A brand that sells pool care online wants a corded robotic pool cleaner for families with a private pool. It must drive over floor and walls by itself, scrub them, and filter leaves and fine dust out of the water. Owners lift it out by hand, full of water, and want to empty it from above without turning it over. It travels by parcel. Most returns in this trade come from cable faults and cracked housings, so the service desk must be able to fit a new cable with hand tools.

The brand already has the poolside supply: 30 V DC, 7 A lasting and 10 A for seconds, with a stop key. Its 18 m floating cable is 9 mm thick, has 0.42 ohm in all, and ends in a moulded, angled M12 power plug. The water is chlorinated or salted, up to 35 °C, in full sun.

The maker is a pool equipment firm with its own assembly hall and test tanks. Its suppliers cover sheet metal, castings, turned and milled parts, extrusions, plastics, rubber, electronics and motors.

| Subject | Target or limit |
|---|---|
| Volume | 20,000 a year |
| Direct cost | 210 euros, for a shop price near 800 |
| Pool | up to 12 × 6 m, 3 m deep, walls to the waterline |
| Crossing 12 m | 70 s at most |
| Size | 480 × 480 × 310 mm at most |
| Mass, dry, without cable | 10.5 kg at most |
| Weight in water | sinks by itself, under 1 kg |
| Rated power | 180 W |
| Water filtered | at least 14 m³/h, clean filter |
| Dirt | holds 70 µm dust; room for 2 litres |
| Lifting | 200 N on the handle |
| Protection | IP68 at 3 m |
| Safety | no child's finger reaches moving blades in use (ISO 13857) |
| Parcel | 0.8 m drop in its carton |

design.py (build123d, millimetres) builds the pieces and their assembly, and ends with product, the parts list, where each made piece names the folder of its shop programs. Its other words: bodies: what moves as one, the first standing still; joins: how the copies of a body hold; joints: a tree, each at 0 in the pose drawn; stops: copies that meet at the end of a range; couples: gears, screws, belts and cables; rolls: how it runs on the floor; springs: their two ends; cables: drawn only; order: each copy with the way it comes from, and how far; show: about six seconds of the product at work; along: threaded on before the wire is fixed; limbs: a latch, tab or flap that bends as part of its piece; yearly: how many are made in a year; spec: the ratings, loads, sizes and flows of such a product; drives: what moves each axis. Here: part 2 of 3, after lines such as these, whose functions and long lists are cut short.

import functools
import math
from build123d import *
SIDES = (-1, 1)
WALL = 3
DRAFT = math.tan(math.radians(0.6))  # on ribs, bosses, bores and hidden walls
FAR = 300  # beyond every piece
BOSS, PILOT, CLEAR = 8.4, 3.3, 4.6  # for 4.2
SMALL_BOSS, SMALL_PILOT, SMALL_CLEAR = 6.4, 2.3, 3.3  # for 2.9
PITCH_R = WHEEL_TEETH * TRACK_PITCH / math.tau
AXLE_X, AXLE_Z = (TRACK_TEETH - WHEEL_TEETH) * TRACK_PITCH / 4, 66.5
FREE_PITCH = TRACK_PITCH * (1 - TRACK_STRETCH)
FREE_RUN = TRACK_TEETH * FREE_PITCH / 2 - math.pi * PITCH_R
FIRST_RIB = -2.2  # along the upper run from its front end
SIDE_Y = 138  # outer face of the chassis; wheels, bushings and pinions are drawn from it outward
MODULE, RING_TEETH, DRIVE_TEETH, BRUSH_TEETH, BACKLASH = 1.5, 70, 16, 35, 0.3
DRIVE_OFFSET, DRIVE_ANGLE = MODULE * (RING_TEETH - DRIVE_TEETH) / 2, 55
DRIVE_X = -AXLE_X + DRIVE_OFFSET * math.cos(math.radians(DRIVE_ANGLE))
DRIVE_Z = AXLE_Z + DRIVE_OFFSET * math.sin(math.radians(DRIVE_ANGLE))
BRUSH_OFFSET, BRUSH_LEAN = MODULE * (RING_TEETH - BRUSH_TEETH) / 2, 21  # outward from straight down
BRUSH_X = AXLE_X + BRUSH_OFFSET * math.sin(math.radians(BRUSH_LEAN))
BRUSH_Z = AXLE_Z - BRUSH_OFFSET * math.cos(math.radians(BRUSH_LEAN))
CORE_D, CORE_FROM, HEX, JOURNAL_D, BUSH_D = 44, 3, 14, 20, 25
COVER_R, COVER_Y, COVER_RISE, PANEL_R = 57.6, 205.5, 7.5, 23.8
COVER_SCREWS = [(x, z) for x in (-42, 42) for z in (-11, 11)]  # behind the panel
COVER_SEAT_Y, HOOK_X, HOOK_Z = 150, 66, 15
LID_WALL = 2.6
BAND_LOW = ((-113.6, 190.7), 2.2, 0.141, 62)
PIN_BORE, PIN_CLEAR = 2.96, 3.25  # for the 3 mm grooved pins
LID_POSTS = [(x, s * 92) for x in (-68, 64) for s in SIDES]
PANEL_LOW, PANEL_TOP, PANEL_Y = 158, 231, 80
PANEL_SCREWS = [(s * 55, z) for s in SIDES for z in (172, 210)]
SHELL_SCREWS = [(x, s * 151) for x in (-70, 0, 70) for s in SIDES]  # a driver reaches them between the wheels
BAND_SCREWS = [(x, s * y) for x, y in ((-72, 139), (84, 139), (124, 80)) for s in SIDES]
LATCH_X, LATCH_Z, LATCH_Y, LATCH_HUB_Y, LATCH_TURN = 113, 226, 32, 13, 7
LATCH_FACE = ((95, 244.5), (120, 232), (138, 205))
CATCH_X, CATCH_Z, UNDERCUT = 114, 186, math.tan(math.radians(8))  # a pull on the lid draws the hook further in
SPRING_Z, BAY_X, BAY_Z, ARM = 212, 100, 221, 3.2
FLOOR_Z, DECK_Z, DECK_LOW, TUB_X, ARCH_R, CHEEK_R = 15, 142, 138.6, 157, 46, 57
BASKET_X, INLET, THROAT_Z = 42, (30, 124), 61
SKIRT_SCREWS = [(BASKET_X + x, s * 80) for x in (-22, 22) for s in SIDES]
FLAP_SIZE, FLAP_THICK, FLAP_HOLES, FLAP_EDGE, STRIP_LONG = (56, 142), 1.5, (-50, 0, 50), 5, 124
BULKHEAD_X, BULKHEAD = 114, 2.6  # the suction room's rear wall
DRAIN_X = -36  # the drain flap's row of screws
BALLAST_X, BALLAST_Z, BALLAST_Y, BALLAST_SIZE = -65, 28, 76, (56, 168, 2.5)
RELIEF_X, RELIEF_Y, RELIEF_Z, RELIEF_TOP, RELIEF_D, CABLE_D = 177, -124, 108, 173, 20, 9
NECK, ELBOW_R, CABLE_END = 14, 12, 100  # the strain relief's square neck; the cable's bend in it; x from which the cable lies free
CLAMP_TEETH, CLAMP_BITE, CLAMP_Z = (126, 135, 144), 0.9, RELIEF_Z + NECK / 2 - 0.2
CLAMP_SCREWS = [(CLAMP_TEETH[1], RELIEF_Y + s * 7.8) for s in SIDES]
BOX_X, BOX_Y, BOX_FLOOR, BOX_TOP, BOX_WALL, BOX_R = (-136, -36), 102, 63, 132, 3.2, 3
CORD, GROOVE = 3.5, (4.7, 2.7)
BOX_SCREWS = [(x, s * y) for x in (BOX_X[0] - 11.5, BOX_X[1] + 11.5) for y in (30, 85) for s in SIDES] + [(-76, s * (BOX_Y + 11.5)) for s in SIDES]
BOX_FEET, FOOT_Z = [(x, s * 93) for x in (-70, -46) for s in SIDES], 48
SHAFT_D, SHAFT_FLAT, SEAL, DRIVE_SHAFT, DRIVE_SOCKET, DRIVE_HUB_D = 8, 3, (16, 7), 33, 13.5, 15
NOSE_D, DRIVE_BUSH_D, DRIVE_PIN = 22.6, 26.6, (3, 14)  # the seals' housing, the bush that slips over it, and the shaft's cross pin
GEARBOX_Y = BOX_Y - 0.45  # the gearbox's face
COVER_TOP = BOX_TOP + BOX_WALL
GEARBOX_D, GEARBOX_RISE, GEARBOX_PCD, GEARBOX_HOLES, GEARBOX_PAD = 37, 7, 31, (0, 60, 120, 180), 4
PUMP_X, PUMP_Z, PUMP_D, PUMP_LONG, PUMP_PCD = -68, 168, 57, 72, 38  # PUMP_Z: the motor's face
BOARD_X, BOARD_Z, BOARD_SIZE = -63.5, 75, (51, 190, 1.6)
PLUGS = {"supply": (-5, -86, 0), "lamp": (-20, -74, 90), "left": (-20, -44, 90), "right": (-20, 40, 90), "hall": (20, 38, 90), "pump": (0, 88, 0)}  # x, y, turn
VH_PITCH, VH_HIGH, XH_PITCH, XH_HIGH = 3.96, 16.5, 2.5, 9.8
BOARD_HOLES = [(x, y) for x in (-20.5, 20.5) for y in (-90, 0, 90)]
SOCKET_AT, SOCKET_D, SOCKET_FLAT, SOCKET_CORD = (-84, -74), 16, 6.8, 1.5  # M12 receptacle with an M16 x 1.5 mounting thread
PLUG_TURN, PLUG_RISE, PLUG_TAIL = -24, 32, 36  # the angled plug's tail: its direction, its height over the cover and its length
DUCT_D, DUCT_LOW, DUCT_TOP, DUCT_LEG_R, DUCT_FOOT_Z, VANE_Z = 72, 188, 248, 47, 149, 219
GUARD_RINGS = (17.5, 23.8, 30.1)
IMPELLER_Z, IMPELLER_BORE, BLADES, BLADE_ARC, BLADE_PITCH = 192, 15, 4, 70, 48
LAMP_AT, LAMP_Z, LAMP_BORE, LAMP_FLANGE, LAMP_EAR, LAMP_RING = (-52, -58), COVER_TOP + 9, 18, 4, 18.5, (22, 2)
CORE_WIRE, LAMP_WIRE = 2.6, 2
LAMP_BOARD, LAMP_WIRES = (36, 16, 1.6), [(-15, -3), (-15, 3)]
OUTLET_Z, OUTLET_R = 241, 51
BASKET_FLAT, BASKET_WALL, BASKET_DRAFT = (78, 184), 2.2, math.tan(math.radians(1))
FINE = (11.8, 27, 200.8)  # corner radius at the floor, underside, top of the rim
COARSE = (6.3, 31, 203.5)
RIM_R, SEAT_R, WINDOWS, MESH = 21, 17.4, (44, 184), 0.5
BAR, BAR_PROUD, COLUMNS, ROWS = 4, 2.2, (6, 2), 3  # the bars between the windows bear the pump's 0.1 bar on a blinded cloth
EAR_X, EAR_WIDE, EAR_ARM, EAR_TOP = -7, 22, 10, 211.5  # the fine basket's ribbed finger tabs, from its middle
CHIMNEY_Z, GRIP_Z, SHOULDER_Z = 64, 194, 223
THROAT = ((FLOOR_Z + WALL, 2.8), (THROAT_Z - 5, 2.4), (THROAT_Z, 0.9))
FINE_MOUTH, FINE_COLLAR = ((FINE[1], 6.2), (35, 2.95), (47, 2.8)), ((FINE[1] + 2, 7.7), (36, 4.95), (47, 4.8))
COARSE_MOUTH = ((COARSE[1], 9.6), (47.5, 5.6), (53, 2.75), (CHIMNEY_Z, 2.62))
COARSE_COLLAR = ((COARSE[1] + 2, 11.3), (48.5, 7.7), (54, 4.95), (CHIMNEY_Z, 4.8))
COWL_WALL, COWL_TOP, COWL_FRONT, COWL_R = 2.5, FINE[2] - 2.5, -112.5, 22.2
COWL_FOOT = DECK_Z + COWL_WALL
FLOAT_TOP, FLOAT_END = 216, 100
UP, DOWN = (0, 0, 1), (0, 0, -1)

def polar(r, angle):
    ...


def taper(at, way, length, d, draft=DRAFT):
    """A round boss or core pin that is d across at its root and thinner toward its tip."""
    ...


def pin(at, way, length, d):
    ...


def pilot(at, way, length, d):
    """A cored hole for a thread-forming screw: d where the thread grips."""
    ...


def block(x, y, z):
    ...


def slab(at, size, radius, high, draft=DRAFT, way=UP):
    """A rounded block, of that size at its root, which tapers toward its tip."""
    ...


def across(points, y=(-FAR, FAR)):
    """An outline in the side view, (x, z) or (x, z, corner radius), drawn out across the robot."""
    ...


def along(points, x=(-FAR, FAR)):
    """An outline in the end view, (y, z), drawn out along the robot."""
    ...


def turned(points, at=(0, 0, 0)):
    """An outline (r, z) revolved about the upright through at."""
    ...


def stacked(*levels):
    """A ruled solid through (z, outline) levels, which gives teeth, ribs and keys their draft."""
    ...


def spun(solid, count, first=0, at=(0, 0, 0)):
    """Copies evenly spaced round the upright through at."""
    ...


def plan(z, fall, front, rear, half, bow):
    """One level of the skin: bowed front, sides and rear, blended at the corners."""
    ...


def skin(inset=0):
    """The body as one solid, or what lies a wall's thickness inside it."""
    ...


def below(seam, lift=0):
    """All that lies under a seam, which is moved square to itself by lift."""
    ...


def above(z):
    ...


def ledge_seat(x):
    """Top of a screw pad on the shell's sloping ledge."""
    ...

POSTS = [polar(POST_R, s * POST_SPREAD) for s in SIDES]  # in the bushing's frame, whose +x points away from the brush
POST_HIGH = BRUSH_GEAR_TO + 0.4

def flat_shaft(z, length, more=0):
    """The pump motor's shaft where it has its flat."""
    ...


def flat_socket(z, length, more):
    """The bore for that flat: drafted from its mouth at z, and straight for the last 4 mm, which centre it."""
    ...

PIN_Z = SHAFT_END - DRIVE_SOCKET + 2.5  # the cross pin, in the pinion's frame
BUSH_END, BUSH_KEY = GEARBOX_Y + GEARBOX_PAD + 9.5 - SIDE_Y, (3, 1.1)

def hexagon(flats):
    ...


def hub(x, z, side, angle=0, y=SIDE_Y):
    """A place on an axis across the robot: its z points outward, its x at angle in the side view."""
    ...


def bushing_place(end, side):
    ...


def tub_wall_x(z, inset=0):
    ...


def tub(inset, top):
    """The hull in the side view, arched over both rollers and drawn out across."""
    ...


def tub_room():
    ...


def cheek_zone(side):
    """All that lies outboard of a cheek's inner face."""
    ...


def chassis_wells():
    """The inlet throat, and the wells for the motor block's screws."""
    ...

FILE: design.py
def chassis_side_holes(side):
    keyway = block((0, DRIVE_BUSH_D / 2 + BUSH_KEY[1] + 0.2), (-BUSH_KEY[0] / 2 - 0.1, BUSH_KEY[0] / 2 + 0.1), (-4, 0))
    holes = [hub(DRIVE_X, DRIVE_Z, side) * pin((0, 0, 0), DOWN, 4, DRIVE_BUSH_D + 0.08).fuse(keyway)]
    for end in SIDES:
        holes.append(hub(end * BRUSH_X, BRUSH_Z, side) * pin((0, 0, 0), DOWN, 4, BUSH_D + 0.08))
        holes += [bushing_place(end, side) * pilot((x, y, POST_HIGH), DOWN, POST_HIGH + 0.6, PILOT) for x, y in POSTS]
    return holes + [pilot((x, side * COVER_SEAT_Y, AXLE_Z + z), (0, -side, 0), COVER_SEAT_Y - SIDE_Y + 0.6, PILOT) for x, z in COVER_SCREWS]


def cable_slots():
    """Open at the top, so that the finished cable is laid in: one in the rear wall for the strain relief's neck, one in the bulkhead."""
    low = RELIEF_Z - NECK / 2
    return [slab((TUB_X - 1.5, RELIEF_Y, low), (6, NECK + 0.1), 0, DECK_Z + 1 - low, -DRAFT), block((TUB_X + 0.2, TUB_X + 10), (RELIEF_Y - 9.6, RELIEF_Y + 9.6), (DECK_LOW - 0.5, DECK_Z + 1)),
            slab((BULKHEAD_X + 1, RELIEF_Y, RELIEF_Z), (6, CABLE_D + 0.1), 0, DECK_Z + 1 - RELIEF_Z, -DRAFT).fuse(pin((BULKHEAD_X - 2, RELIEF_Y, RELIEF_Z), (1, 0, 0), 6, CABLE_D + 0.1))]


def round_inlet(levels):
    """A ruled solid round the inlet, through (z, how far outside it)."""
    with BuildPart() as part:
        for z, out in levels:
            with BuildSketch(Plane.XY.offset(z)):
                RectangleRounded(INLET[0] + 2 * out, INLET[1] + 2 * out, 6 + out)
        loft(ruled=True)
    return part.part


def basket_guides():
    """Ribs with sloping tops, on which the fine basket's bars slide down to the throat."""
    floor, half = FLOOR_Z + WALL, BASKET_FLAT[0] / 2
    edge = lambda s, flat: [(s * (flat + r), z) for r, z in ((22, 92), (15.6, 78), (14.6, floor))]
    ends = [along([(s * 135.6, floor), (s * 135.6, 92), *edge(s, BASKET_FLAT[1] / 2)]) & slab((BASKET_X + k * (half - BAR), 0, floor), (2.7, FAR), 0, 75) for k in SIDES for s in SIDES]
    front = across([(BASKET_X + x, z) for x, z in [(-half - 29, floor), (-half - 28, 92), *edge(-1, half)]])
    rear = across([(BASKET_X + x, z) for x, z in [(half + 19, floor), (half + 19, BRUSH_Z), (half + 34, BRUSH_Z), (half + 34, 92), *edge(1, half)]]).cut(rear_arch())
    return ends + [rib & slab((BASKET_X, s * (BASKET_FLAT[1] - 2 * BAR) / 3, floor), (FAR, 2.9), 0, 75) for rib in (front, rear) for s in SIDES]


def rear_arch():
    return pin((BRUSH_X, -FAR, BRUSH_Z), (0, 1, 0), 2 * FAR, 2 * ARCH_R + WALL)


def cable_cradle():
    """The lower teeth of the cable clamp, and the bosses for its screws."""
    low, top = BRUSH_Z + ARCH_R - 8, RELIEF_Z - CABLE_D / 2 + CLAMP_BITE
    parts = [slab((x, RELIEF_Y, low), (2.6, 13), 0, top - low) for x in CLAMP_TEETH] + [taper((x, y, low), UP, CLAMP_Z - low, SMALL_BOSS + 0.5) for x, y in CLAMP_SCREWS]
    parts.append(slab((CLAMP_SCREWS[0][0], CLAMP_SCREWS[0][1] - 3.2, low), (5, 3), 0, CLAMP_Z - low))
    return [part.cut(rear_arch()) for part in parts]


def roller_fork(end):
    """The web that carries the pin between two half rollers."""
    x, z = BRUSH_X, BRUSH_Z
    web = across([(end * u, v) for u, v in [(x - ARCH_R, z + 12), (x - 8.2, z - 6), (x - 4.9, z - 6), (x - 4.2, z), (x + 4.2, z), (x + 4.9, z - 6), (x + 7.1, z - 6), (x + 7.9, z + ARCH_R + 1.5), (x - ARCH_R, z + ARCH_R + 1.5)]])
    return web.cut(pin((end * x, -5, z), (0, 1, 0), 10, 8.4)) & along([(-1.4, z - 7), (1.4, z - 7), (2, z + ARCH_R + 2), (-2, z + ARCH_R + 2)])


SKIRT_BOSS_Z = FINE[1] - 0.4
FOOT_CLEAR = 5.2  # lets the drive bushes place the motor block


def make_chassis():
    floor = FLOOR_Z + WALL
    with BuildPart() as chassis:
        add(Solid.extrude(Face(plan(DECK_LOW, 0, -168.4, 165.2, 177, 20)), (0, 0, DECK_Z - DECK_LOW)))
        add([along([(s * SIDE_Y, DECK_LOW), (s * 180, DECK_LOW), (s * 180, DECK_LOW + 42 * DRAFT)]) for s in SIDES], mode=Mode.SUBTRACT)
        add([block((x - 5, x + 5), sorted((y + math.copysign(5, y), math.copysign(SIDE_Y, y))), (DECK_LOW, DECK_Z)) for x, y in SHELL_SCREWS])
        add([tub(0, DECK_LOW)] + [roller_fork(end) for end in SIDES])
        for side in SIDES:
            for end in SIDES:
                add(hub(end * AXLE_X, AXLE_Z, side) * pin((0, 0, 0), DOWN, 5, 2 * CHEEK_R) & cheek_zone(side) & above(FLOOR_Z))
                add([bushing_place(end, side) * taper((x, y, 0), UP, POST_HIGH, BOSS + 0.3) for x, y in POSTS])
            add(across([(-150, 100), (-186, 96), (-176, 118), (-164, 129), (-150, 131)], sorted((side * SIDE_Y, side * (SIDE_Y - 5)))) & cheek_zone(side))
            add(hub(-169, 123, side) * taper((0, 0, 0), UP, 1.5, 6, 0.6))  # the round stud inboard of the track
            add([taper((x, side * SIDE_Y, AXLE_Z + z), (0, side, 0), COVER_SEAT_Y - SIDE_Y, BOSS + 0.3) for x, z in COVER_SCREWS])
        add(tub_room(), mode=Mode.SUBTRACT)
        add([round_inlet(THROAT).translate((BASKET_X, 0, 0))]
            + [taper((x, y, floor), UP, FOOT_Z - floor, 15.6) for x, y in BOX_FEET]
            + [taper((x, y, floor), UP, SKIRT_BOSS_Z - floor, BOSS + 0.2) for x, y in SKIRT_SCREWS]
            + [taper((BALLAST_X, s * BALLAST_Y, floor), UP, BALLAST_Z - floor, BOSS + 0.2) for s in SIDES]
            + [taper((DRAIN_X, y, floor), UP, 6, SMALL_BOSS) for y in FLAP_HOLES]
            + [slab((BULKHEAD_X + BULKHEAD / 2, 0, DECK_Z), (BULKHEAD - 0.6, 2 * SIDE_Y - 4), 0, 75, -DRAFT, DOWN).cut(rear_arch())]
            + basket_guides() + cable_cradle())
        add(chassis_wells() + chassis_side_holes(-1) + chassis_side_holes(1) + cable_slots(), mode=Mode.SUBTRACT)
        add([pin((x, y, FOOT_Z), DOWN, WALL, FOOT_CLEAR) for x, y in BOX_FEET] + [pin((x, y, DECK_Z), DOWN, 4, CLEAR) for x, y in SHELL_SCREWS], mode=Mode.SUBTRACT)
        add(chassis_floor_holes(), mode=Mode.SUBTRACT)
    return chassis.part


def chassis_floor_holes():
    """Pilot holes and drain slots, all cored from above."""
    return ([pilot((x, y, SKIRT_BOSS_Z), DOWN, SKIRT_BOSS_Z - FLOOR_Z, PILOT) for x, y in SKIRT_SCREWS]
            + [pilot((BALLAST_X, s * BALLAST_Y, BALLAST_Z), DOWN, BALLAST_Z - FLOOR_Z - 1.5, PILOT) for s in SIDES]
            + [pilot((x, y, CLAMP_Z), DOWN, 14, SMALL_PILOT) for x, y in CLAMP_SCREWS]
            + [slab((BULKHEAD_X + 8.4, s * 60, 90), (9, 14), 3, 19, way=DOWN) for s in SIDES]
            + [pilot((DRAIN_X, y, FLOOR_Z + WALL + 6), DOWN, WALL + 6, SMALL_PILOT) for y in FLAP_HOLES]
            + [slab((DRAIN_X - 28, 14 * k, FLOOR_Z + WALL), (32, 9), 3, WALL, way=DOWN) for k in range(-4, 5)])


def make_inlet_skirt():
    with BuildPart() as skirt:
        add(slab((0, 0, 0), (58, 176), 8, 2, 0, DOWN))
        add([slab((s * 27.4, 0, -2), (2, 150), 0, 9, 0.03, DOWN) for s in SIDES])
        add([slab((0, 0, 0), (INLET[0] + 4, INLET[1] + 4), 8, 2, 0, DOWN)] + [pin((x - BASKET_X, y, 0), DOWN, 2, 4.2) for x, y in SKIRT_SCREWS], mode=Mode.SUBTRACT)
    return skirt.part


def make_inlet_seal():
    """Stretched on the throat; the water presses its lip into the fine basket's funnel."""
    floor, top = FLOOR_Z + WALL, FINE[1] + 2.6
    with BuildPart() as seal:
        add(round_inlet(((floor, 5.9), (top, 5.45))))
        add([round_inlet(((floor, 2.5), (floor + 4, 2.55))), round_inlet(((floor + 4, 4.3), (top, 4.45)))], mode=Mode.SUBTRACT)
    return seal.part


def make_flap():
    """The same rubber flap shuts the inlet and the drain; its row of holes lies on x = 0."""
    with BuildPart() as flap:
        with BuildSketch():
            with Locations((FLAP_EDGE - FLAP_SIZE[0] / 2, 0)):
                RectangleRounded(*FLAP_SIZE, 5)
            with Locations([(0, y) for y in FLAP_HOLES]):
                Circle(1.6, mode=Mode.SUBTRACT)
        extrude(amount=FLAP_THICK)
    return flap.part


def make_flap_strip():
    with BuildPart() as strip:
        with BuildSketch():
            RectangleRounded(2 * FLAP_EDGE, STRIP_LONG, 2)
            with Locations([(0, y) for y in FLAP_HOLES]):
                Circle(SMALL_CLEAR / 2, mode=Mode.SUBTRACT)
        extrude(amount=1)
    return strip.part


def make_ballast():
    with BuildPart() as plate:
        with BuildSketch():
            RectangleRounded(*BALLAST_SIZE[:2], 4)
            with Locations([(0, s * BALLAST_Y) for s in SIDES]):
                Circle(2.5, mode=Mode.SUBTRACT)
        extrude(amount=BALLAST_SIZE[2])
    return plate.part


RELIEF_REACH = RELIEF_X - round(tub_wall_x(RELIEF_Z), 1) - 0.2


def make_floating_cable():
    """Its end inside the robot, drawn about the middle of the elbow; the jacket runs on uncut to the moulded plug."""
    with BuildPart() as cable:
        with BuildLine(Plane.XZ) as way:
            FilletPolyline((0, RELIEF_TOP - RELIEF_Z), (0, 0), (CABLE_END - RELIEF_X, 0), radius=ELBOW_R)
        with BuildSketch(Plane.XY.offset(RELIEF_TOP - RELIEF_Z)):
            Circle(CABLE_D / 2)
        sweep(path=way.line)
    return cable.part


def make_strain_relief():
    """Moulded over the cable's jacket, and drawn about the middle of its elbow."""
    r, high, wall = RELIEF_D / 2, RELIEF_TOP - RELIEF_Z, -RELIEF_REACH - WALL - 0.3
    with BuildPart() as relief:
        with BuildSketch(Plane.XZ) as section:
            Polygon((0, -r), (r, -r), (r, 3), (r + 0.4, 3.4), (r + 0.4, 9.6), (r, 10), (r, 42), (r - 0.8, high), (0, high), align=None)
            fillet(section.vertices().sort_by_distance((r, -r, 0))[0], r - 0.5)
            fillet(section.vertices().sort_by_distance((r, high, 0))[0], 1.2)
        revolve(axis=Axis.Z)
        add(pin((0, 0, 0), (-1, 0, 0), RELIEF_REACH, RELIEF_D - 2))
        bend = Solid.make_torus(ELBOW_R, r + 1.6, Plane((-ELBOW_R, 0, ELBOW_R), x_dir=(-1, 0, 0), z_dir=(0, 1, 0)))
        add(block((-ELBOW_R + 1, FAR), (-FAR, FAR), (-FAR, ELBOW_R - 1)).cut(bend), mode=Mode.SUBTRACT)  # its heel follows the cable
        # A square neck lies in the chassis' slot, and a collar behind its wall
        for (x0, x1), low, half in (((wall - 1, 1 - RELIEF_REACH), -NECK / 2, NECK / 2), ((wall - 4, wall), -NECK / 2 - 3, NECK / 2 + 3)):
            with BuildSketch(Plane.XZ):
                Polygon((x0, low), (x1, low), (x1, NECK / 2), (x0, NECK / 2), align=None)
            extrude(amount=half, both=True, taper=0.6)
        with BuildSketch(Plane.XZ):
            with Locations([(-r - 1, z) for z in (54.5, 44.3, 33)] + [(r + 1, z) for z in (50.3, 38.2, 23)]):
                SlotOverall(10.4, 3.4)
        extrude(amount=r + 1, both=True, mode=Mode.SUBTRACT)
        add(make_floating_cable(), mode=Mode.SUBTRACT)
    return relief.part


CLAMP_X = (BULKHEAD_X + BULKHEAD + 0.1, TUB_X - WALL - 0.4)


def make_cable_clamp():
    """Its teeth squeeze the cable's jacket by a fifth against the chassis' cradle; its two gates shut the slots above the cable."""
    (x0, x1), wide, high = CLAMP_X, 21.6, DECK_Z - 0.2 - CLAMP_Z
    with BuildPart() as clamp:
        add(slab(((x0 + x1) / 2, RELIEF_Y, CLAMP_Z), (x1 - x0, wide), 0, WALL))
        add([slab((x, RELIEF_Y, CLAMP_Z), (2.6, wide), 0, high) for x in (x0 + 1.3, x1 - 1.3)])
        add(slab(((x0 + x1) / 2, RELIEF_Y, CLAMP_Z), (x1 - x0 - 2, 2.4), 0, 12))
        add([slab((x, RELIEF_Y, CLAMP_Z), (2.4, 8.6), 0, CLAMP_Z - RELIEF_Z - CABLE_D / 2 + CLAMP_BITE, 0.08, DOWN) for x in CLAMP_TEETH])
        add(slab((x0 + 1.3, RELIEF_Y, CLAMP_Z), (2.6, wide), 0, CLAMP_Z - RELIEF_Z, way=DOWN).cut(pin((x0 - 1, RELIEF_Y, RELIEF_Z - 0.1), (1, 0, 0), 5, CABLE_D + 0.3)))
        add([pin((x, y, CLAMP_Z), UP, WALL, SMALL_CLEAR) for x, y in CLAMP_SCREWS], mode=Mode.SUBTRACT)
    return clamp.part


# ---------------------------------------------------------------- motor block

BOX_MIDDLE, BOX_SIZE = sum(BOX_X) / 2, (BOX_X[1] - BOX_X[0], 2 * BOX_Y)
GROOVE_AT = 4.9  # from the inside of the box
GEARBOX_SCREWS = [(GEARBOX_RISE + y, x) for x, y in (polar(GEARBOX_PCD / 2, a) for a in GEARBOX_HOLES)]  # in the gearmotor's frame
PUMP_SCREWS = [polar(PUMP_PCD / 2, 90 * k) for k in range(4)]
DUCT_SCREWS = [polar(DUCT_LEG_R, 45 + 90 * k) for k in range(4)]
LAMP_SCREWS = [polar(LAMP_EAR, 60 + 120 * k) for k in range(3)]
SEAL_DEEP = 2 * SEAL[1] + 0.5


def box_slab(grow, z, high, draft=0, way=UP):
    return slab((BOX_MIDDLE, 0, z), [v + 2 * grow for v in BOX_SIZE], BOX_R + grow, high, draft, way)


def box_hull(grow):
    """The box's room, or its outside; the floor rises at 30 degrees over the front roller."""
    knee, rise = -78 - grow * math.tan(math.radians(15)), math.tan(math.radians(30))
    floor = across([(0, BOX_FLOOR - grow), (0, 140), (-160, 140), (-160, BOX_FLOOR - grow + (160 + knee) * rise), (knee, BOX_FLOOR - grow)])
    return box_slab(grow, BOX_TOP, BOX_TOP - BOX_FLOOR + 5, DRAFT, DOWN) & floor


def box_room():
    """Under each of the gearboxes' screws a small pad stands square to the shaft."""
    pads = [gearmotor_place(s) * block((x - 4, x + 3), (y - 2.6, y + 2.6), (0, 2)) for s in SIDES for x, y in GEARBOX_SCREWS]
    return box_hull(0).cut(*pads)


def groove():
    return box_slab(GROOVE_AT + GROOVE[0] / 2, BOX_TOP, GROOVE[1], way=DOWN).cut(box_slab(GROOVE_AT - GROOVE[0] / 2, BOX_TOP, GROOVE[1], way=DOWN))


def seal_seat(z):
    """Bore for two lip seals from z up, with a lead-in."""
    r = SEAL[0] / 2 - 0.04
    return turned([(0, z), (r - DRAFT * SEAL_DEEP, z), (r, z + SEAL_DEEP - 0.5), (r + 0.4, z + SEAL_DEEP), (0, z + SEAL_DEEP)])


def gearmotor_place(side):
    return hub(DRIVE_X, DRIVE_Z, side, 90, GEARBOX_Y)


def box_side_holes(side):
    holes = [seal_seat(GEARBOX_PAD), pin((0, 0, 0), UP, GEARBOX_PAD, 12.2)] + [pin((x, y, 0), UP, GEARBOX_PAD, 3.2) for x, y in GEARBOX_SCREWS]
    return [gearmotor_place(side) * hole for hole in holes]


def make_motor_box():
    with BuildPart() as box:
        add([box_hull(BOX_WALL), box_slab(GROOVE_AT + 4.5, BOX_TOP, GROOVE[1] + 2.6, 0.02, DOWN)])
        add([taper((x, y, BOX_TOP), DOWN, 12, BOSS + 0.2) for x, y in BOX_SCREWS])
        add([taper((x, y, BOX_FLOOR - 1), DOWN, BOX_FLOOR - 1 - FOOT_Z, BOSS + 0.3) for x, y in BOX_FEET])
        for side in SIDES:
            add(across([(DRIVE_X - 19.5, BOX_TOP - 4), (DRIVE_X - 19.5, DRIVE_Z - 5), (DRIVE_X, DRIVE_Z - 14), (DRIVE_X + 20, DRIVE_Z - 14), (DRIVE_X + 20, BOX_TOP - 4)],
                       sorted((side * GEARBOX_Y, side * (GEARBOX_Y + GEARBOX_PAD)))))
            add(gearmotor_place(side) * taper((0, 0, GEARBOX_PAD), UP, SEAL_DEEP, NOSE_D))
        add([box_room(), groove()], mode=Mode.SUBTRACT)
        add([taper((BOARD_X + x, y, BOX_FLOOR - 1), UP, BOARD_Z - BOX_FLOOR + 1, SMALL_BOSS + 0.2) & box_hull(1) for x, y in BOARD_HOLES])
        add(box_side_holes(-1) + box_side_holes(1) + box_top_holes(), mode=Mode.SUBTRACT)
        add([pilot((x, y, FOOT_Z), UP, BOX_FLOOR - FOOT_Z - 2.8, PILOT) for x, y in BOX_FEET], mode=Mode.SUBTRACT)
    return box.part


def box_top_holes():
    return ([pilot((x, y, BOX_TOP), DOWN, 12, PILOT) for x, y in BOX_SCREWS]
            + [pilot((BOARD_X + x, y, BOARD_Z), DOWN, 9, SMALL_PILOT) for x, y in BOARD_HOLES])


def tower_room():
    return taper((PUMP_X, 0, BOX_TOP), UP, PUMP_Z - BOX_TOP, PUMP_D + 3)


def socket_place():
    return Pos(*SOCKET_AT, COVER_TOP) * Rot(0, 0, PLUG_TURN)


def socket_shank(z, length, more=0):
    """The receptacle's M16 thread with its flat, which clocks the plug."""
    return pin((0, 0, z), UP, length, SOCKET_D + more).cut(block((SOCKET_FLAT + more / 2, 10), (-10, 10), (z, z + length)))


def plinth_room():
    """Under the plinth on which the lamp stands."""
    return taper((*LAMP_AT, BOX_TOP), UP, LAMP_Z - COVER_TOP, LAMP_RING[0] + 3.6)


def make_motor_cover():
    """No wire passes it in the water: the supply comes through a potted receptacle, and the lamp stands in a dry dome."""
    top, (bore, cord) = PUMP_Z + BOX_WALL, LAMP_RING
    with BuildPart() as cover:
        add([box_slab(GROOVE_AT + 4.5, BOX_TOP, BOX_WALL, 0.02)] + [taper((x, y, BOX_TOP), UP, BOX_WALL, BOSS + 1, 0.02) for x, y in BOX_SCREWS])
        add([taper((PUMP_X, 0, COVER_TOP), UP, top - COVER_TOP, PUMP_D + 3 + 2 * BOX_WALL), taper((PUMP_X, 0, top), UP, SEAL_DEEP, NOSE_D)])
        add([taper((PUMP_X + x, y, COVER_TOP), UP, DUCT_FOOT_Z - COVER_TOP, BOSS + 0.3) for x, y in DUCT_SCREWS])
        add([taper((LAMP_AT[0] + x, LAMP_AT[1] + y, COVER_TOP), UP, LAMP_Z - COVER_TOP, d) for x, y, d in [(0, 0, bore + 9.4)] + [(*at, SMALL_BOSS + 0.5) for at in LAMP_SCREWS]])
        add([slab((x, y, COVER_TOP), size, 0, 5.8) for x, y, size in [(-122, k * 69, (44, 2.2)) for k in (-1, 0, 1)] + [(x, 68, (2.2, 80)) for x in (-84, -62)]])
        add([tower_room(), plinth_room(), seal_seat(top).translate((PUMP_X, 0, 0)), pin((PUMP_X, 0, PUMP_Z), UP, BOX_WALL, 12.2)], mode=Mode.SUBTRACT)
        add([pilot((PUMP_X + x, y, DUCT_FOOT_Z), DOWN, DUCT_FOOT_Z - COVER_TOP, PILOT) for x, y in DUCT_SCREWS], mode=Mode.SUBTRACT)
        add([pilot((LAMP_AT[0] + x, LAMP_AT[1] + y, LAMP_Z), DOWN, 9.5, SMALL_PILOT) for x, y in LAMP_SCREWS], mode=Mode.SUBTRACT)
        add([pin((x, y, BOX_TOP), UP, BOX_WALL, CLEAR) for x, y in BOX_SCREWS] + [pin((PUMP_X + x, y, PUMP_Z), UP, BOX_WALL, 4.3) for x, y in PUMP_SCREWS], mode=Mode.SUBTRACT)
        add([socket_place() * socket_shank(-BOX_WALL, BOX_WALL, 0.2), taper((*LAMP_AT, LAMP_Z), DOWN, BOX_WALL, 12)], mode=Mode.SUBTRACT)
        add(turned([(bore / 2, 0), (bore / 2 + 1.4 * cord, 0), (bore / 2 + 1.4 * cord, -0.75 * cord), (bore / 2, -0.75 * cord)], (*LAMP_AT, LAMP_Z)), mode=Mode.SUBTRACT)
    return cover.part


def make_gap_filler():
    with BuildPart() as paste:
        add(tower_room() & above(BOX_TOP + 1))
        add(Pos(PUMP_X, 0, PUMP_Z) * turned([(0, 0), *PUMP_CASE]), mode=Mode.SUBTRACT)
        add(above(PUMP_Z - 1), mode=Mode.SUBTRACT)
    return paste.part


def blade_level(angle):
    return 4 + BLADE_PITCH * angle / 360


def under_blades(reach, floor):
    """The room under each blade, in which the hub is drafted the other way."""
    sections = [Wire.make_polygon([(*polar(r, -angle), z) for r, z in ((10.8, floor), (reach, floor), (reach, blade_level(angle)), (10.8, blade_level(angle)))])
                for angle in (BLADE_ARC * k / 7 for k in range(8))]
    return spun(Solid.make_loft(sections), BLADES)


def make_impeller():
    """A left-handed screw: it lifts the water when it turns anticlockwise, seen from above, which keeps its screw tight."""
    tip, top = DUCT_D / 2 - 0.8, IMPELLER_BORE + 2.8
    ribs = []
    for k in range(8):
        angle = BLADE_ARC * k / 7
        thick = 0.6 + 0.7 * math.sin(math.pi * k / 7)
        ribs.append(Wire.make_polygon([(*polar(r, -angle), blade_level(angle) + dz) for r, dz in ((10.5, -1.2 * thick), (tip, -0.8 * thick), (tip, 0.8 * thick), (10.5, 1.2 * thick))]))
    with BuildPart() as impeller:
        add(turned([(0, 0), (12.2, 0), (11.95, 15), (11, top), (0, top)]))
        add([room.cut(taper((0, 0, -1), UP, 20, 23, -0.016)) for room in under_blades(13, -1)], mode=Mode.SUBTRACT)
        add(spun(Solid.make_loft(ribs), BLADES))
        add(turned([(6.5, 0), (9.6, 0), (9.2, IMPELLER_BORE - 0.5), (6.8, IMPELLER_BORE - 0.5)]), mode=Mode.SUBTRACT)
        add([flat_socket(0, IMPELLER_BORE, 0.04), pin((0, 0, 0), UP, top, 4.4), taper((0, 0, 0), UP, 0.6, SHAFT_D + 1.2, 1)], mode=Mode.SUBTRACT)
    return impeller.part


def duct_bore():
    r = DUCT_D / 2
    return turned([(0, DUCT_LOW), (r + 2, DUCT_LOW), (r + 0.6, DUCT_LOW + 1.5), (r + 0.05, DUCT_LOW + 5), (r - 0.25, VANE_Z), (0, VANE_Z)])


def duct_wells():
    return [taper((x, y, DUCT_LOW + WALL), DOWN, DUCT_LOW + WALL - DUCT_FOOT_Z - 2.5, 9.8) for x, y in DUCT_SCREWS]


def make_pump_duct():
    """Its guide vanes straighten the jet. Three rings leave slots of 5, 35 above the blades, and the intake's ribs gaps of 3.9, which no child's finger passes (ISO 13857)."""
    r, high = DUCT_D / 2, DUCT_TOP - VANE_Z
    with BuildPart() as duct:
        add([slab((0, 0, DUCT_LOW), (82, 82), 8, WALL, 0), taper((0, 0, DUCT_LOW + WALL), UP, OUTLET_Z - DUCT_LOW - WALL, DUCT_D + 6.4),
             taper((0, 0, OUTLET_Z), UP, DUCT_TOP - OUTLET_Z, DUCT_D + 3.6)]
            + [taper((x, y, DUCT_LOW), DOWN, DUCT_LOW - DUCT_FOOT_Z, 14.2) for x, y in DUCT_SCREWS])
        add(spun(slab((r + 3.5, 0, DUCT_LOW), (2.6, 2.5), 0, 16, way=DOWN), 40))
        add([duct_bore(), taper((0, 0, DUCT_TOP), DOWN, high, DUCT_D - 0.5 + 2 * DRAFT * high)] + duct_wells(), mode=Mode.SUBTRACT)
        add([pin((x, y, DUCT_FOOT_Z), UP, 3, CLEAR) for x, y in DUCT_SCREWS], mode=Mode.SUBTRACT)
        add([turned([(0, VANE_Z), (12, VANE_Z), (11.7, VANE_Z + 22), (10, VANE_Z + 22), (9.7, VANE_Z + 2.2), (0, VANE_Z + 2.2)]),
             *[turned([(at - 1, VANE_Z), (at + 1, VANE_Z), (at + 0.65, VANE_Z + 22), (at - 0.65, VANE_Z + 22)]) for at in GUARD_RINGS], *spun(slab((24, 0, VANE_Z), (26, 2), 0, 22), 7)])
    return duct.part


def make_outlet_lip():
    """Closes the way from the duct to the hood; the shut lid bends its web down by 0.5."""
    r, z = DUCT_D / 2, OUTLET_Z
    with BuildPart() as lip:
        add(turned([(r + 1.3, z), (r + 3.8, z), (r + 4, z + 3), (OUTLET_R, z + 3), (OUTLET_R, z + 4.8), (OUTLET_R - 0.3, z + 17), (OUTLET_R - 1.7, z + 17), (OUTLET_R - 2, z + 4.8), (r + 1.4, z + 4.8)], (PUMP_X, 0, 0)))
        add(skin(LID_WALL - 0.5), mode=Mode.INTERSECT)
    return lip.part


def cowl_tower(inset, top=COWL_TOP):
    """The cowl's outside, or what lies inset within it."""
    rear, half, foot = BASKET_X + BASKET_FLAT[0] / 2 + COWL_R, BASKET_FLAT[1] / 2 + COWL_R, DECK_Z - (inset != 0)
    with BuildPart() as tower:
        for z in (foot, top):
            grow = DRAFT * (COWL_TOP - z) - inset
            with BuildSketch(Plane.XY.offset(z)) as level:
                with Locations(((COWL_FRONT + rear) / 2, 0)):
                    Rectangle(rear - COWL_FRONT + 2 * grow, 2 * (half + grow))
                fillet(level.vertices().group_by(Axis.X)[0], 2 * COWL_R + grow)
                fillet(level.vertices().group_by(Axis.X)[-1], COWL_R + grow)
        loft(ruled=True)
    return tower.part


COLLAR_LOW = DUCT_LOW + WALL + 0.3


def cowl_holes():
    return [taper((PUMP_X, 0, COLLAR_LOW), UP, COWL_TOP - COLLAR_LOW, DUCT_D + 6.85), basket_slab(SEAT_R, COWL_TOP - COWL_WALL, COWL_WALL, 0).translate((BASKET_X, 0, 0))]


def cowl_ribs():
    """Under the top: a beam along the baskets' seat, ribs from it to the front wall, and a collar that bears on the duct's flange under suction."""
    z, beam = COWL_TOP - COWL_WALL / 2, BASKET_X - BASKET_FLAT[0] / 2 - SEAT_R - 1.4
    ribs = [slab((beam, 0, z), (2.4, FAR), 0, 17, way=DOWN)] + [slab((beam - 60, s * y, z), (120, 2), 0, high, way=DOWN) for s in SIDES for y, high in ((48, 10), (80, 10))]
    ribs += [slab((beam - 7, s * 8, z), (14, 2), 0, z - COLLAR_LOW, way=DOWN) for s in SIDES]
    return [rib & cowl_tower(COWL_WALL / 2) for rib in ribs] + [taper((PUMP_X, 0, z), DOWN, z - COLLAR_LOW, DUCT_D + 11.4)]


def make_suction_cowl():
    """Shuts the tub, so that all that the pump draws comes through the inlet and the filters; the baskets hang in it."""
    front, rear = 1 - TUB_X, BULKHEAD_X + BULKHEAD + 1
    with BuildPart() as cowl:
        with BuildSketch(Plane.XY.offset(DECK_Z)):
            with Locations(((front + rear) / 2, 0)):
                RectangleRounded(rear - front, 2 * SIDE_Y + 2, 5)
            with Locations([(x, y - math.copysign(8, y)) for x, y in SHELL_SCREWS]):
                SlotCenterToCenter(16, 11, rotation=90)
            with Locations(SHELL_SCREWS):
                Circle(CLEAR / 2, mode=Mode.SUBTRACT)
        extrude(amount=COWL_WALL)
        add(cowl_tower(0))
        add(cowl_tower(COWL_WALL, COWL_TOP - COWL_WALL), mode=Mode.SUBTRACT)
        add(cowl_ribs())
        add(cowl_holes(), mode=Mode.SUBTRACT)
    return cowl.part


def make_float():
    """A horseshoe of closed-cell foam round the cowl, notched for the shell's bosses and screws."""
    high = FLOAT_TOP - COWL_FOOT + 2
    notch = lambda x, y, size: slab((x, y, COWL_FOOT - 1), size, 3, high, -DRAFT)
    with BuildPart() as foam:
        add(skin(WALL + 1) & below(BAND_LOW, -WALL - 0.2) & across([(-FAR, COWL_FOOT), (FLOAT_END, COWL_FOOT), (FLOAT_END - 2, FLOAT_TOP), (-FAR, FLOAT_TOP)]))
        add([cowl_tower(-0.5, FLOAT_TOP + 1), notch(FLOAT_END, 0, (60, 2 * (BASKET_FLAT[1] / 2 + COWL_R) + 2))], mode=Mode.SUBTRACT)
        add([notch(x, y + math.copysign(24.5, y), (10.5, 60)) for x, y in SHELL_SCREWS], mode=Mode.SUBTRACT)
        add([taper((x, y, ledge_seat(x) - 9.5), UP, 12, 11, -0.03) for x, y in BAND_SCREWS[:4]], mode=Mode.SUBTRACT)
        add([slab((-171, y, PANEL_LOW + 4), (60, 13), 3, high, -DRAFT) for y, _ in PANEL_SCREWS[::2]], mode=Mode.SUBTRACT)
    return foam.part


def lamp_room():
    return taper((0, 0, 0), UP, LAMP_BOARD[0] + 0.3, LAMP_BORE)


def make_lamp_lens():
    """A dry dome on an O-ring; the lamp board stands in two slots in it."""
    high, slot = LAMP_BOARD[0] + 0.3, LAMP_BOARD[2] + 0.2
    with BuildPart() as lens:
        with BuildSketch():
            Circle(LAMP_RING[0] / 2 + 4.5)
            with PolarLocations(LAMP_EAR / 2, 3, 60):
                SlotCenterToCenter(LAMP_EAR, 8)
        extrude(amount=LAMP_FLANGE, taper=1)
        add(taper((0, 0, LAMP_FLANGE), UP, high + 2.4 - LAMP_FLANGE, LAMP_BORE + 5))
        add([lamp_room()] + [taper((x, y, 0), UP, LAMP_FLANGE, SMALL_CLEAR + 0.1) for x, y in LAMP_SCREWS], mode=Mode.SUBTRACT)
        add([slab((0, s * (LAMP_BOARD[1] / 2 + 0.5), high), (slot + 3.8, 3.2), 0, high - 8, way=DOWN) for s in SIDES])
        add(slab((0, 0, 0), (slot + 2 * DRAFT * high, LAMP_BOARD[1] + 0.2 + 2 * DRAFT * high), 0, high), mode=Mode.SUBTRACT)
    return lens.part


LAMP_WIRE_X = -(LAMP_BOARD[2] + LAMP_WIRE) / 2

def make_lamp_board():
    with BuildPart() as board:
        with BuildSketch():
            RectangleRounded(*LAMP_BOARD[:2], 1)
        extrude(amount=LAMP_BOARD[2])
    return board.part


def make_main_board():
    with BuildPart() as board:
        with BuildSketch():
            RectangleRounded(*BOARD_SIZE[:2], 2)
            with Locations(BOARD_HOLES):
                Circle(1.6, mode=Mode.SUBTRACT)
            with Locations([(PLUGS[name][0] + k * VH_PITCH, PLUGS[name][1] + 0.55) for name in ("supply", "pump") for k in (-1, 0, 1)]):
                Circle(0.85, mode=Mode.SUBTRACT)  # for the pins of the JST VH headers
        extrude(amount=BOARD_SIZE[2])
    return board.part


# ---------------------------------------------------------------- filter and latch

def basket_r(basket, z, inset=0):
    return basket[0] + BASKET_DRAFT * (z - basket[1]) - inset


def basket_slab(r, z, high, draft):
    return slab((0, 0, z), [v + 2 * r for v in BASKET_FLAT], r, high, -draft)


def basket_room(basket):
    floor = basket[1] + BASKET_WALL
    return basket_slab(basket_r(basket, floor, BASKET_WALL), floor, basket[2] - floor, BASKET_DRAFT)


def basket_walls():
    """For each wall: its turn about z, the distance of its flat's middle line, its width and its columns of windows."""
    return [(90 * k, BASKET_FLAT[k % 2] / 2, BASKET_FLAT[1 - k % 2], COLUMNS[k % 2]) for k in range(4)]


def wall_place(basket, turn, out, inset=0):
    """The middle of a wall's windows, on its outside or inset within it: x runs along the wall, y up, z outward."""
    z = sum(WINDOWS) / 2
    return Rot(0, 0, turn) * Location(Plane((out + basket_r(basket, z, inset), 0, z), x_dir=(0, 1, 0), z_dir=(1, 0, -BASKET_DRAFT)))


def basket_frame(basket, rim):
    """Its bars stand proud of the wall, and the cloth lies flush in their inner faces."""
    _, low, top = basket
    high, foot, head, pads, windows = WINDOWS[1] - WINDOWS[0], low - sum(WINDOWS) / 2, top - 0.8 - sum(WINDOWS) / 2, [], []
    lead_in = along([(foot + 1, -0.5), (-high / 2 - 1, BAR_PROUD), (head, BAR_PROUD), (head, -0.5)])
    for turn, out, wide, columns in basket_walls():
        place, step, rise = wall_place(basket, turn, out), (wide - 2 * BAR) / columns, (high + BAR) / ROWS
        pads.append(place * (lead_in & slab((0, 0, -0.5), (wide - BAR + 1, FAR), 0, BAR_PROUD + 1, 0.4)))
        window = slab((0, 0, -BASKET_WALL - 1), (step - BAR - 0.2, rise - BAR - 0.2), 2, BASKET_WALL + BAR_PROUD + 2, -0.03)
        windows += [place * Pos((k + 0.5 - columns / 2) * step, (row + 0.5 - ROWS / 2) * rise, 0) * window for k in range(columns) for row in range(ROWS)]
    with BuildPart() as frame:
        add([basket_slab(basket[0], low, top - low, BASKET_DRAFT), rim, *pads])
        add([basket_room(basket)] + windows, mode=Mode.SUBTRACT)
        add(cloths(basket), mode=Mode.SUBTRACT)
    return frame.part


EAR_Y = BASKET_FLAT[1] / 2 + RIM_R + 1


def basket_ear(side):
    """A ribbed finger tab, on an arm that passes through a gap in the coarse basket's skirt."""
    y = lambda a, b: sorted((side * (EAR_Y + a), side * (EAR_Y + b)))
    high = EAR_TOP - COWL_TOP
    with BuildPart() as ear:
        add([block((-EAR_ARM / 2, EAR_ARM / 2), y(-5, 1.2), (COWL_TOP, FINE[2])), slab((EAR_X, side * (EAR_Y + 1.3), COWL_TOP), (EAR_WIDE + 2, 2.6), 0, high)])
        add([block((EAR_X + 3.4 * k - 0.8, EAR_X + 3.4 * k + 0.8), y(2, 3.6), (COWL_TOP + 3, EAR_TOP - 1)) for k in range(-3, 4)])
        add(block((EAR_X - EAR_WIDE / 2, EAR_X + EAR_WIDE / 2), y(2, 4.2), (EAR_TOP - 1.8, EAR_TOP)))
    return ear.part


def make_fine_basket():
    """Its collar rises above the windows' sills, so the silt stays in when it is lifted."""
    with BuildPart() as basket:
        add(basket_frame(FINE, basket_slab(RIM_R - 2.1, COWL_TOP, 2.5, 0)))
        add([round_inlet(FINE_COLLAR)] + [basket_ear(s) for s in SIDES])
        add(round_inlet(FINE_MOUTH), mode=Mode.SUBTRACT)
    return basket.part


FLAP_X = INLET[0] / 2 + 8  # the inlet flap's row of screws, from the basket's middle


def grip_holes():
    return [pin((s * x, 0, GRIP_Z), (s, 0, 0), 6, d) for s in SIDES for x, d in ((GRIP_REACH - 1, SMALL_CLEAR), (GRIP_REACH + BASKET_WALL, SMALL_BOSS))]


def flap_boss_cores():
    return [slab((FLAP_X - 2.6, y, COARSE[1]), (8, 3.2), 0, CHIMNEY_Z - 12 - COARSE[1]) for y in FLAP_HOLES]


def make_coarse_basket():
    floor, skirt = COARSE[1] + BASKET_WALL, COARSE[2] - 2.5 - COWL_TOP
    with BuildPart() as basket:
        add(basket_frame(COARSE, slab((0, 0, COARSE[2] - 2.5), [v + 2 * RIM_R for v in BASKET_FLAT], 4, 2.5, 0)))
        add(basket_slab(RIM_R - 0.1, COWL_TOP, skirt, 0).cut(basket_slab(RIM_R - 1.7, COWL_TOP, skirt, 0), block((-EAR_ARM / 2 - 0.5, EAR_ARM / 2 + 0.5), (-FAR, FAR), (0, FAR))))  # stands on the cowl, with or without the fine basket
        add([round_inlet(COARSE_COLLAR)] + [slab((FLAP_X - 0.6, y, floor), (8.4, SMALL_BOSS + 0.6), 2, CHIMNEY_Z - floor) for y in FLAP_HOLES])
        add([round_inlet(COARSE_MOUTH)] + grip_holes() + flap_boss_cores(), mode=Mode.SUBTRACT)
        add([pilot((FLAP_X, y, CHIMNEY_Z), DOWN, 10, SMALL_PILOT) for y in FLAP_HOLES], mode=Mode.SUBTRACT)
    return basket.part


def mesh_size(wall):
    return wall - 2, WINDOWS[1] - WINDOWS[0] + 8


def mesh(wall):
    with BuildPart() as cloth:
        with BuildSketch():
            RectangleRounded(*mesh_size(wall), 2)
        extrude(amount=MESH)
    return cloth.part


def make_long_mesh():
    return mesh(BASKET_FLAT[1])


def make_short_mesh():
    return mesh(BASKET_FLAT[0])


def mesh_places(basket, long):
    """In the walls' inner faces, so that the flow presses the cloth against the bars."""
    return [wall_place(basket, turn, out, BASKET_WALL) for turn, out, wide, _ in basket_walls() if (wide == BASKET_FLAT[1]) == long]


def cloths(basket):
    """The four cloths as they stand in the mould."""
    return [place * mesh(BASKET_FLAT[long]) for long in (True, False) for place in mesh_places(basket, long)]


GRIP_REACH = BASKET_FLAT[0] / 2 + basket_r(COARSE, GRIP_Z, BASKET_WALL)


def grip_pilots():
    return [pilot((s * GRIP_REACH, 0, GRIP_Z), (-s, 0, 0), 10, SMALL_PILOT) for s in SIDES]


def make_basket_grip():
    x = GRIP_REACH
    with BuildPart() as grip:
        with BuildSketch(Plane.XZ) as side:
            with BuildLine():
                FilletPolyline((-x + 1.75, GRIP_Z - 4), (-x + 1.75, GRIP_Z + 10), (-x + 24, GRIP_Z + 23), (x - 24, GRIP_Z + 23), (x - 1.75, GRIP_Z + 10), (x - 1.75, GRIP_Z - 4), radius=9)
            trace(line_width=3.4)
        extrude(amount=8, both=True, taper=0.6)
        add([pin((s * (x - 0.05), 0, GRIP_Z), (-s, 0, 0), 11.5, SMALL_BOSS) for s in SIDES])
        add(grip_pilots(), mode=Mode.SUBTRACT)
    return grip.part


COVER_RIM = COARSE[2] + 0.2
COVER_FRONT = BASKET_X - BASKET_FLAT[0] / 2 - RIM_R  # of the part that lies on the baskets


def filter_dome(inset):
    """The filter cover's outside, or its room: two tiers, a notch for the duct and a bay for the latch."""
    rear, half = BASKET_X + BASKET_FLAT[0] / 2 + RIM_R, BASKET_FLAT[1] / 2 + RIM_R
    low = COVER_RIM - bool(inset)
    with BuildPart() as dome:
        for z, front, back, side, r, slant in ((low, -78, rear, half, RIM_R, 1.2), (214, -77, 93, half - 5, 18, 1.5), (SHOULDER_Z - inset, -76, 75 + inset, half - 11, 12, 2)):
            with BuildSketch(Plane.XY.offset(z)):
                with Locations(((front + inset + back - slant * inset) / 2, 0)):
                    RectangleRounded(back - front - (1 + slant) * inset, 2 * (side - inset), r - inset)
        loft()
        add(slab((-2, 0, SHOULDER_Z - inset - 1), (120 - 2 * inset, 168 - 2 * inset), 10 - inset, 18, 0.1) & across([(-80, 200), (80, 200), (80, 231.5 - inset), (-80, 240 - inset)]))
        add(slab((BAY_X - 20, 0, low), (40 - 2 * inset, 2 * (LATCH_HUB_Y + 3.4 - inset)), 0, BAY_Z - inset - low))
        add(slab((COVER_FRONT - 50, 0, COVER_RIM - 1), (100 + 2 * inset, 2 * (OUTLET_R + 2 + inset)), 12 + inset, 45, -0.02), mode=Mode.SUBTRACT)
    return dome.part


def make_filter_cover():
    stop_x = CATCH_X - 0.5 - ARM - (LATCH_Z - COVER_RIM) * math.tan(math.radians(LATCH_TURN))
    with BuildPart() as cover:
        add(filter_dome(0))
        for s in SIDES:  # lugs for the latch, and cheeks that seat its spring and end its travel
            lug = across([(BAY_X - 4, COVER_RIM), (LATCH_X + 4.4, COVER_RIM), (LATCH_X + 4, LATCH_Z + 4, 3.9), (BAY_X + 4, LATCH_Z + 4, 3), (BAY_X - 4, BAY_Z - 1)])
            cheek = across([(BAY_X - 1, COVER_RIM), (stop_x, COVER_RIM), (stop_x - 0.1, COVER_RIM + 2), (BAY_X + 3, SPRING_Z + 4), (BAY_X - 1, SPRING_Z + 4)])
            add([lug & slab((LATCH_X, s * (LATCH_HUB_Y + 1.7), COVER_RIM), (60, 2.9), 0, 30), cheek & slab((LATCH_X, s * 4.9, COVER_RIM), (60, 2.2), 0, 30)])
        add(filter_dome(2.4), mode=Mode.SUBTRACT)
        add(slab((COVER_FRONT + 1.3, 0, 242), (2.7, FAR), 0, 242 - COVER_RIM, way=DOWN) & filter_dome(1.2))  # shuts off the two wings
        add([pin((x, y, SHOULDER_Z), DOWN, 2.4, SMALL_CLEAR) for x, y in LID_POSTS] + [pin((LATCH_X, -20, LATCH_Z), (0, 1, 0), 40, PIN_CLEAR)], mode=Mode.SUBTRACT)
        add([pin((x, y, 242), DOWN, 12, 3) for x, y in ((-10, 0), (-54, -64), (-54, 64))], mode=Mode.SUBTRACT)  # let the air out
    return cover.part


def make_latch():
    back, nose, catch = CATCH_X - 0.5, CATCH_X + 2.8, CATCH_Z - 0.4
    top, middle, low = LATCH_FACE
    with BuildPart() as latch:
        with BuildSketch(Plane.XZ):
            with BuildLine():
                ThreePointArc(top, middle, low)
                Line(low, inner := (low[0] - 2.9, low[1] - 1.3))
                ThreePointArc(inner, (middle[0] - 2.1, middle[1] - 2.3), ahead := (top[0], top[1] - 3.2))
                Line(ahead, top)
            make_face()
        extrude(amount=LATCH_Y, both=True, taper=0.55)
        with BuildSketch(Plane.XZ):  # hub, hook and the finger that rests on the filter cover
            with Locations((LATCH_X, LATCH_Z)):
                Circle(4.2)
            Polygon((back - ARM, LATCH_Z), (back - ARM, catch - 9), (back - ARM + 0.9, catch - 9), (nose, catch - 0.4), (nose, catch + 2.8 * UNDERCUT), (back, catch - 0.5 * UNDERCUT), (back, LATCH_Z), align=None)
            Polygon((LATCH_X, LATCH_Z + 1.5), (BAY_X - 4, BAY_Z + 3), (BAY_X - 4, BAY_Z), (BAY_X + 1, BAY_Z), (LATCH_X, LATCH_Z - 1.8), align=None)
            Polygon((LATCH_X + 1, LATCH_Z - 1), (LATCH_X + 7, LATCH_Z + 4.2), (LATCH_X + 5, LATCH_Z + 6.2), (LATCH_X - 1, LATCH_Z + 1), align=None)
        extrude(amount=LATCH_HUB_Y, both=True, taper=0.55)
        add(pin((back - ARM + 1, 0, SPRING_Z), (-1, 0, 0), 4.5, 5))
        add([pin((LATCH_X, -4, LATCH_Z), (0, 1, 0), 8, PIN_BORE)] + [taper((LATCH_X, 4 * s, LATCH_Z), (0, s, 0), 10, PIN_CLEAR, -DRAFT) for s in SIDES], mode=Mode.SUBTRACT)
    return latch.part


SPRING_D, SPRING_WIRE, SPRING_FREE = 7, 0.7, 16.5  # 10 N fitted, 5 N at the finger
SPRING_LONG = round(CATCH_X - 0.5 - ARM - BAY_X + 0.1, 1)


def make_latch_spring():
    with BuildPart() as spring:
        add(pin((0, 0, 0), UP, SPRING_LONG, SPRING_D))
        add(pin((0, 0, 0), UP, SPRING_LONG, SPRING_D - 2 * SPRING_WIRE), mode=Mode.SUBTRACT)
    return spring.part


# ---------------------------------------------------------------- bought parts

@functools.cache
def make_tapping_screw(d, length):
    head, high = 1.9 * d, 0.83 * d
    with BuildPart() as screw:
        add(turned([(0, -length), (0.1 * d, -length), (d / 2, 0.8 * d - length), (d / 2, 0), (head / 2, 0), (head / 2, 0.58 * high), (0.62 * d, high), (0, high)]))
    return screw.part


@functools.cache
def make_pan_screw(d, length):
    head, high = {3: (5.6, 2.4), 4: (8, 3.1)}[d]
    with BuildPart() as screw:
        add(turned([(0, -length), (0.38 * d, -length), (d / 2, 0.12 * d - length), (d / 2, 0), (head / 2, 0), (head / 2, 0.45 * high), (0.3 * head, high), (0, high)]))
    return screw.part


@functools.cache
def make_washer(bore, outside, thick):
    with BuildPart() as washer:
        add(turned([(bore / 2, 0), (outside / 2, 0), (outside / 2, thick), (bore / 2, thick)]))
    return washer.part


@functools.cache
def make_dowel(d, length):
    with BuildPart() as dowel:
        add(pin((0, 0, 0), UP, length, d))
        chamfer(dowel.edges().filter_by(GeomType.CIRCLE), d / 10)
    return dowel.part


def make_lip_seal():
    """Radial shaft seal 8 x 16 x 7 after DIN 3760, its lip toward the water at +z."""
    r, out, wide = SHAFT_D / 2, SEAL[0] / 2, SEAL[1]
    with BuildPart() as seal:
        add(turned([(r + 0.4, 0), (out, 0), (out, wide), (out - 1.2, wide), (out - 1.2, 1.6), (r + 1.5, 1.6), (r + 1.5, wide - 1), (r + 0.5, wide - 1), (r - 0.1, wide - 2), (r + 0.4, wide - 4)]))
    return seal.part


def make_box_seal():
    """The O-ring as it lies in its groove, pressed into floor and cover alike."""
    out = GROOVE_AT - GROOVE[0] / 2 + CORD / 2 - 0.05
    with BuildPart() as ring:
        with BuildSketch(mode=Mode.PRIVATE) as way:
            RectangleRounded(*[v + 2 * out for v in BOX_SIZE], BOX_R + out)
        path = way.sketch.wire()
        with BuildSketch(Plane(path @ 0, z_dir=path % 0)):
            Circle(CORD / 2)
        sweep(path=path)
    return ring.part


def make_o_ring(bore, cord):
    with BuildPart() as ring:
        Torus((bore + cord) / 2, cord / 2)
    return ring.part


def make_gearmotor():
    """Drawn about its output shaft, face on z = 0; the gearbox's axis lies toward +x."""
    with BuildPart() as motor:
        add(turned([(0, 0), (GEARBOX_D / 2, 0), (GEARBOX_D / 2, -27), (18, -27), (18, -76), (17, -77), (15, -77), (15, -84), (0, -84)], (GEARBOX_RISE, 0, 0)))
        add(pin((0, 0, 0), UP, 3.5, 12))
        add([pin((0, 0, -16), UP, 20, SHAFT_D + 0.06)] + [pin((x, y, 0), DOWN, 6, 3) for x, y in GEARBOX_SCREWS], mode=Mode.SUBTRACT)
    return motor.part


def make_gearmotor_shaft():
    with BuildPart() as shaft:
        add(pin((0, 0, -15.9), UP, 15.9 + DRIVE_SHAFT, SHAFT_D))
        chamfer(shaft.edges().sort_by(Axis.Z)[-1], 0.5)
        add([pin((0, 0, DRIVE_SHAFT), DOWN, 8, 3), pin((-SHAFT_D, 0, PIN_Z + SIDE_Y - GEARBOX_Y), (1, 0, 0), 2 * SHAFT_D, DRIVE_PIN[0])], mode=Mode.SUBTRACT)
    return shaft.part


PUMP_CASE = [(PUMP_D / 2 - less, z) for less, z in ((1, 0), (0, -1), (0, -12), (0.5, -12), (0.5, 14 - PUMP_LONG), (0, 14 - PUMP_LONG), (0, 2 - PUMP_LONG), (2, -PUMP_LONG))] + [(0, -PUMP_LONG)]


def make_pump_motor():
    with BuildPart() as motor:
        add(turned([(SHAFT_D / 2 + 0.03, 3), (6, 3), (6, 0), *PUMP_CASE,
                    (0, 6 - PUMP_LONG), (SHAFT_D / 2 + 0.03, 6 - PUMP_LONG), (SHAFT_D / 2 + 0.03, -55.1), (14.4, -55.1), (14.4, -14.9), (SHAFT_D / 2 + 0.03, -14.9)]))
        add([pin((x, y, 0), DOWN, 8, 4) for x, y in PUMP_SCREWS], mode=Mode.SUBTRACT)
    return motor.part


PUMP_SHAFT = IMPELLER_Z + IMPELLER_BORE - PUMP_Z


def make_pump_rotor():
    flat = PUMP_SHAFT - IMPELLER_BORE - 0.5
    with BuildPart() as rotor:
        add([pin((0, 0, 6.5 - PUMP_LONG), UP, PUMP_LONG - 6.5 + flat, SHAFT_D), pin((0, 0, -55), UP, 40, 28), flat_shaft(flat, PUMP_SHAFT - flat)])
        add(pin((0, 0, PUMP_SHAFT), DOWN, 10, 4), mode=Mode.SUBTRACT)
    return rotor.part


def make_supply_socket():
    """M12 receptacle after IEC 61076-2-111: its flange, with a groove for the O-ring, on z = 0, and its potted leads toward -z."""
    r = SOCKET_D / 2
    with BuildPart() as socket:
        add([stacked((0, hexagon(24)), (4, hexagon(24))), pin((0, 0, 4), UP, 11, 12), socket_shank(-10, 10)])
        add(turned([(r + 0.5, 0), (r + 2.6, 0), (r + 2.6, 0.75 * SOCKET_CORD), (r + 0.5, 0.75 * SOCKET_CORD)]), mode=Mode.SUBTRACT)
    return socket.part


def make_socket_nut():
    with BuildPart() as nut:
        add(stacked((0, hexagon(19)), (3, hexagon(19))))
        add(pin((0, 0, 0), UP, 3, SOCKET_D), mode=Mode.SUBTRACT)
    return nut.part


def make_supply_plug():
    """Angled M12 plug, moulded on the cable's jacket; its face seal lies on the receptacle's end."""
    with BuildPart() as plug:
        add(turned([(0, 15), (5.9, 15), (5.9, 17), (5, 17), (5, 19.2), (7.5, 19.2), (7.5, PLUG_RISE + 5.5), (5.5, PLUG_RISE + 7.5), (0, PLUG_RISE + 7.5)]))
        add(taper((0, 0, PLUG_RISE), (1, 0, 0), PLUG_TAIL, 14, 0.04))
    return plug.part


def make_coupling_nut():
    with BuildPart() as nut:
        add(turned([(6, 6), (8, 6), (8, 19), (5.05, 19), (5.05, 17), (6, 17)]))
    return nut.part


def jst(series, ways):
    """Length, width and mated height of a JST connector; the row of pins lies along x."""
    pitch, ends, wide, high = {"VH": (VH_PITCH, 3.9, 8.5, VH_HIGH), "XH": (XH_PITCH, 4.9, 5.75, XH_HIGH)}[series]
    return (ways - 1) * pitch + ends, wide, high


def make_plug(series, ways, tight=0.02):
    long, wide, high = jst(series, ways)
    with BuildPart() as plug:
        add([block((0.8 - long / 2, long / 2 - 0.8), (0.8 - tight - wide / 2, wide / 2 - 0.8 + tight), (2, high)), block((-1.5, 1.5), (0, wide / 2), (3, high - 1))])
    return plug.part


def make_header(series, ways):
    """Its slot takes the plug's key."""
    long, wide, high = jst(series, ways)
    with BuildPart() as header:
        Box(long, wide, 0.7 * high, align=(Align.CENTER, Align.CENTER, Align.MIN))
        add(make_plug(series, ways, 0), mode=Mode.SUBTRACT)
    return header.part


# ---------------------------------------------------------------- places

def seat(at, way=UP):
    """The place of a screw, washer or pin whose top faces that way."""
    return Location(Plane(at, z_dir=way))


def wheel_angle(end):
    """Turns a wheel until a groove takes the tooth at the track's end."""
    s = (FREE_RUN if end > 0 else 0) + end * math.pi * PITCH_R / 2
    return 90 - 90 * end - math.degrees(math.remainder(FIRST_RIB - s, FREE_PITCH) / PITCH_R)


def meshed(end, direction, teeth):
    """Turns a pinion that lies in that direction from the axle until it meshes with the ring."""
    return direction + (wheel_angle(end) - direction) * RING_TEETH / teeth


def roller_place(end, side, y=SIDE_Y, turn=0):
    return hub(end * BRUSH_X, BRUSH_Z, side, meshed(end, end * BRUSH_LEAN - 90, BRUSH_TEETH) + turn, y)


def wheel_place(end, side):
    return hub(end * AXLE_X, AXLE_Z, side, wheel_angle(end))


def pinion_place(side, y=SIDE_Y):
    return hub(DRIVE_X, DRIVE_Z, side, meshed(-1, DRIVE_ANGLE, DRIVE_TEETH), y)


def cover_place(side):
    return hub(0, AXLE_Z, side, 0, COVER_Y)


CORNERS = [(end, side) for end in SIDES for side in SIDES]  # front left, front right, rear left, rear right
RELIEF_PLACE = Pos(RELIEF_X, RELIEF_Y, RELIEF_Z)
BOARD_TOP = BOARD_Z + BOARD_SIZE[2]


def plug_places(*names):
    return [Pos(BOARD_X + PLUGS[n][0], PLUGS[n][1], BOARD_TOP) * Rot(0, 0, PLUGS[n][2]) for n in names]
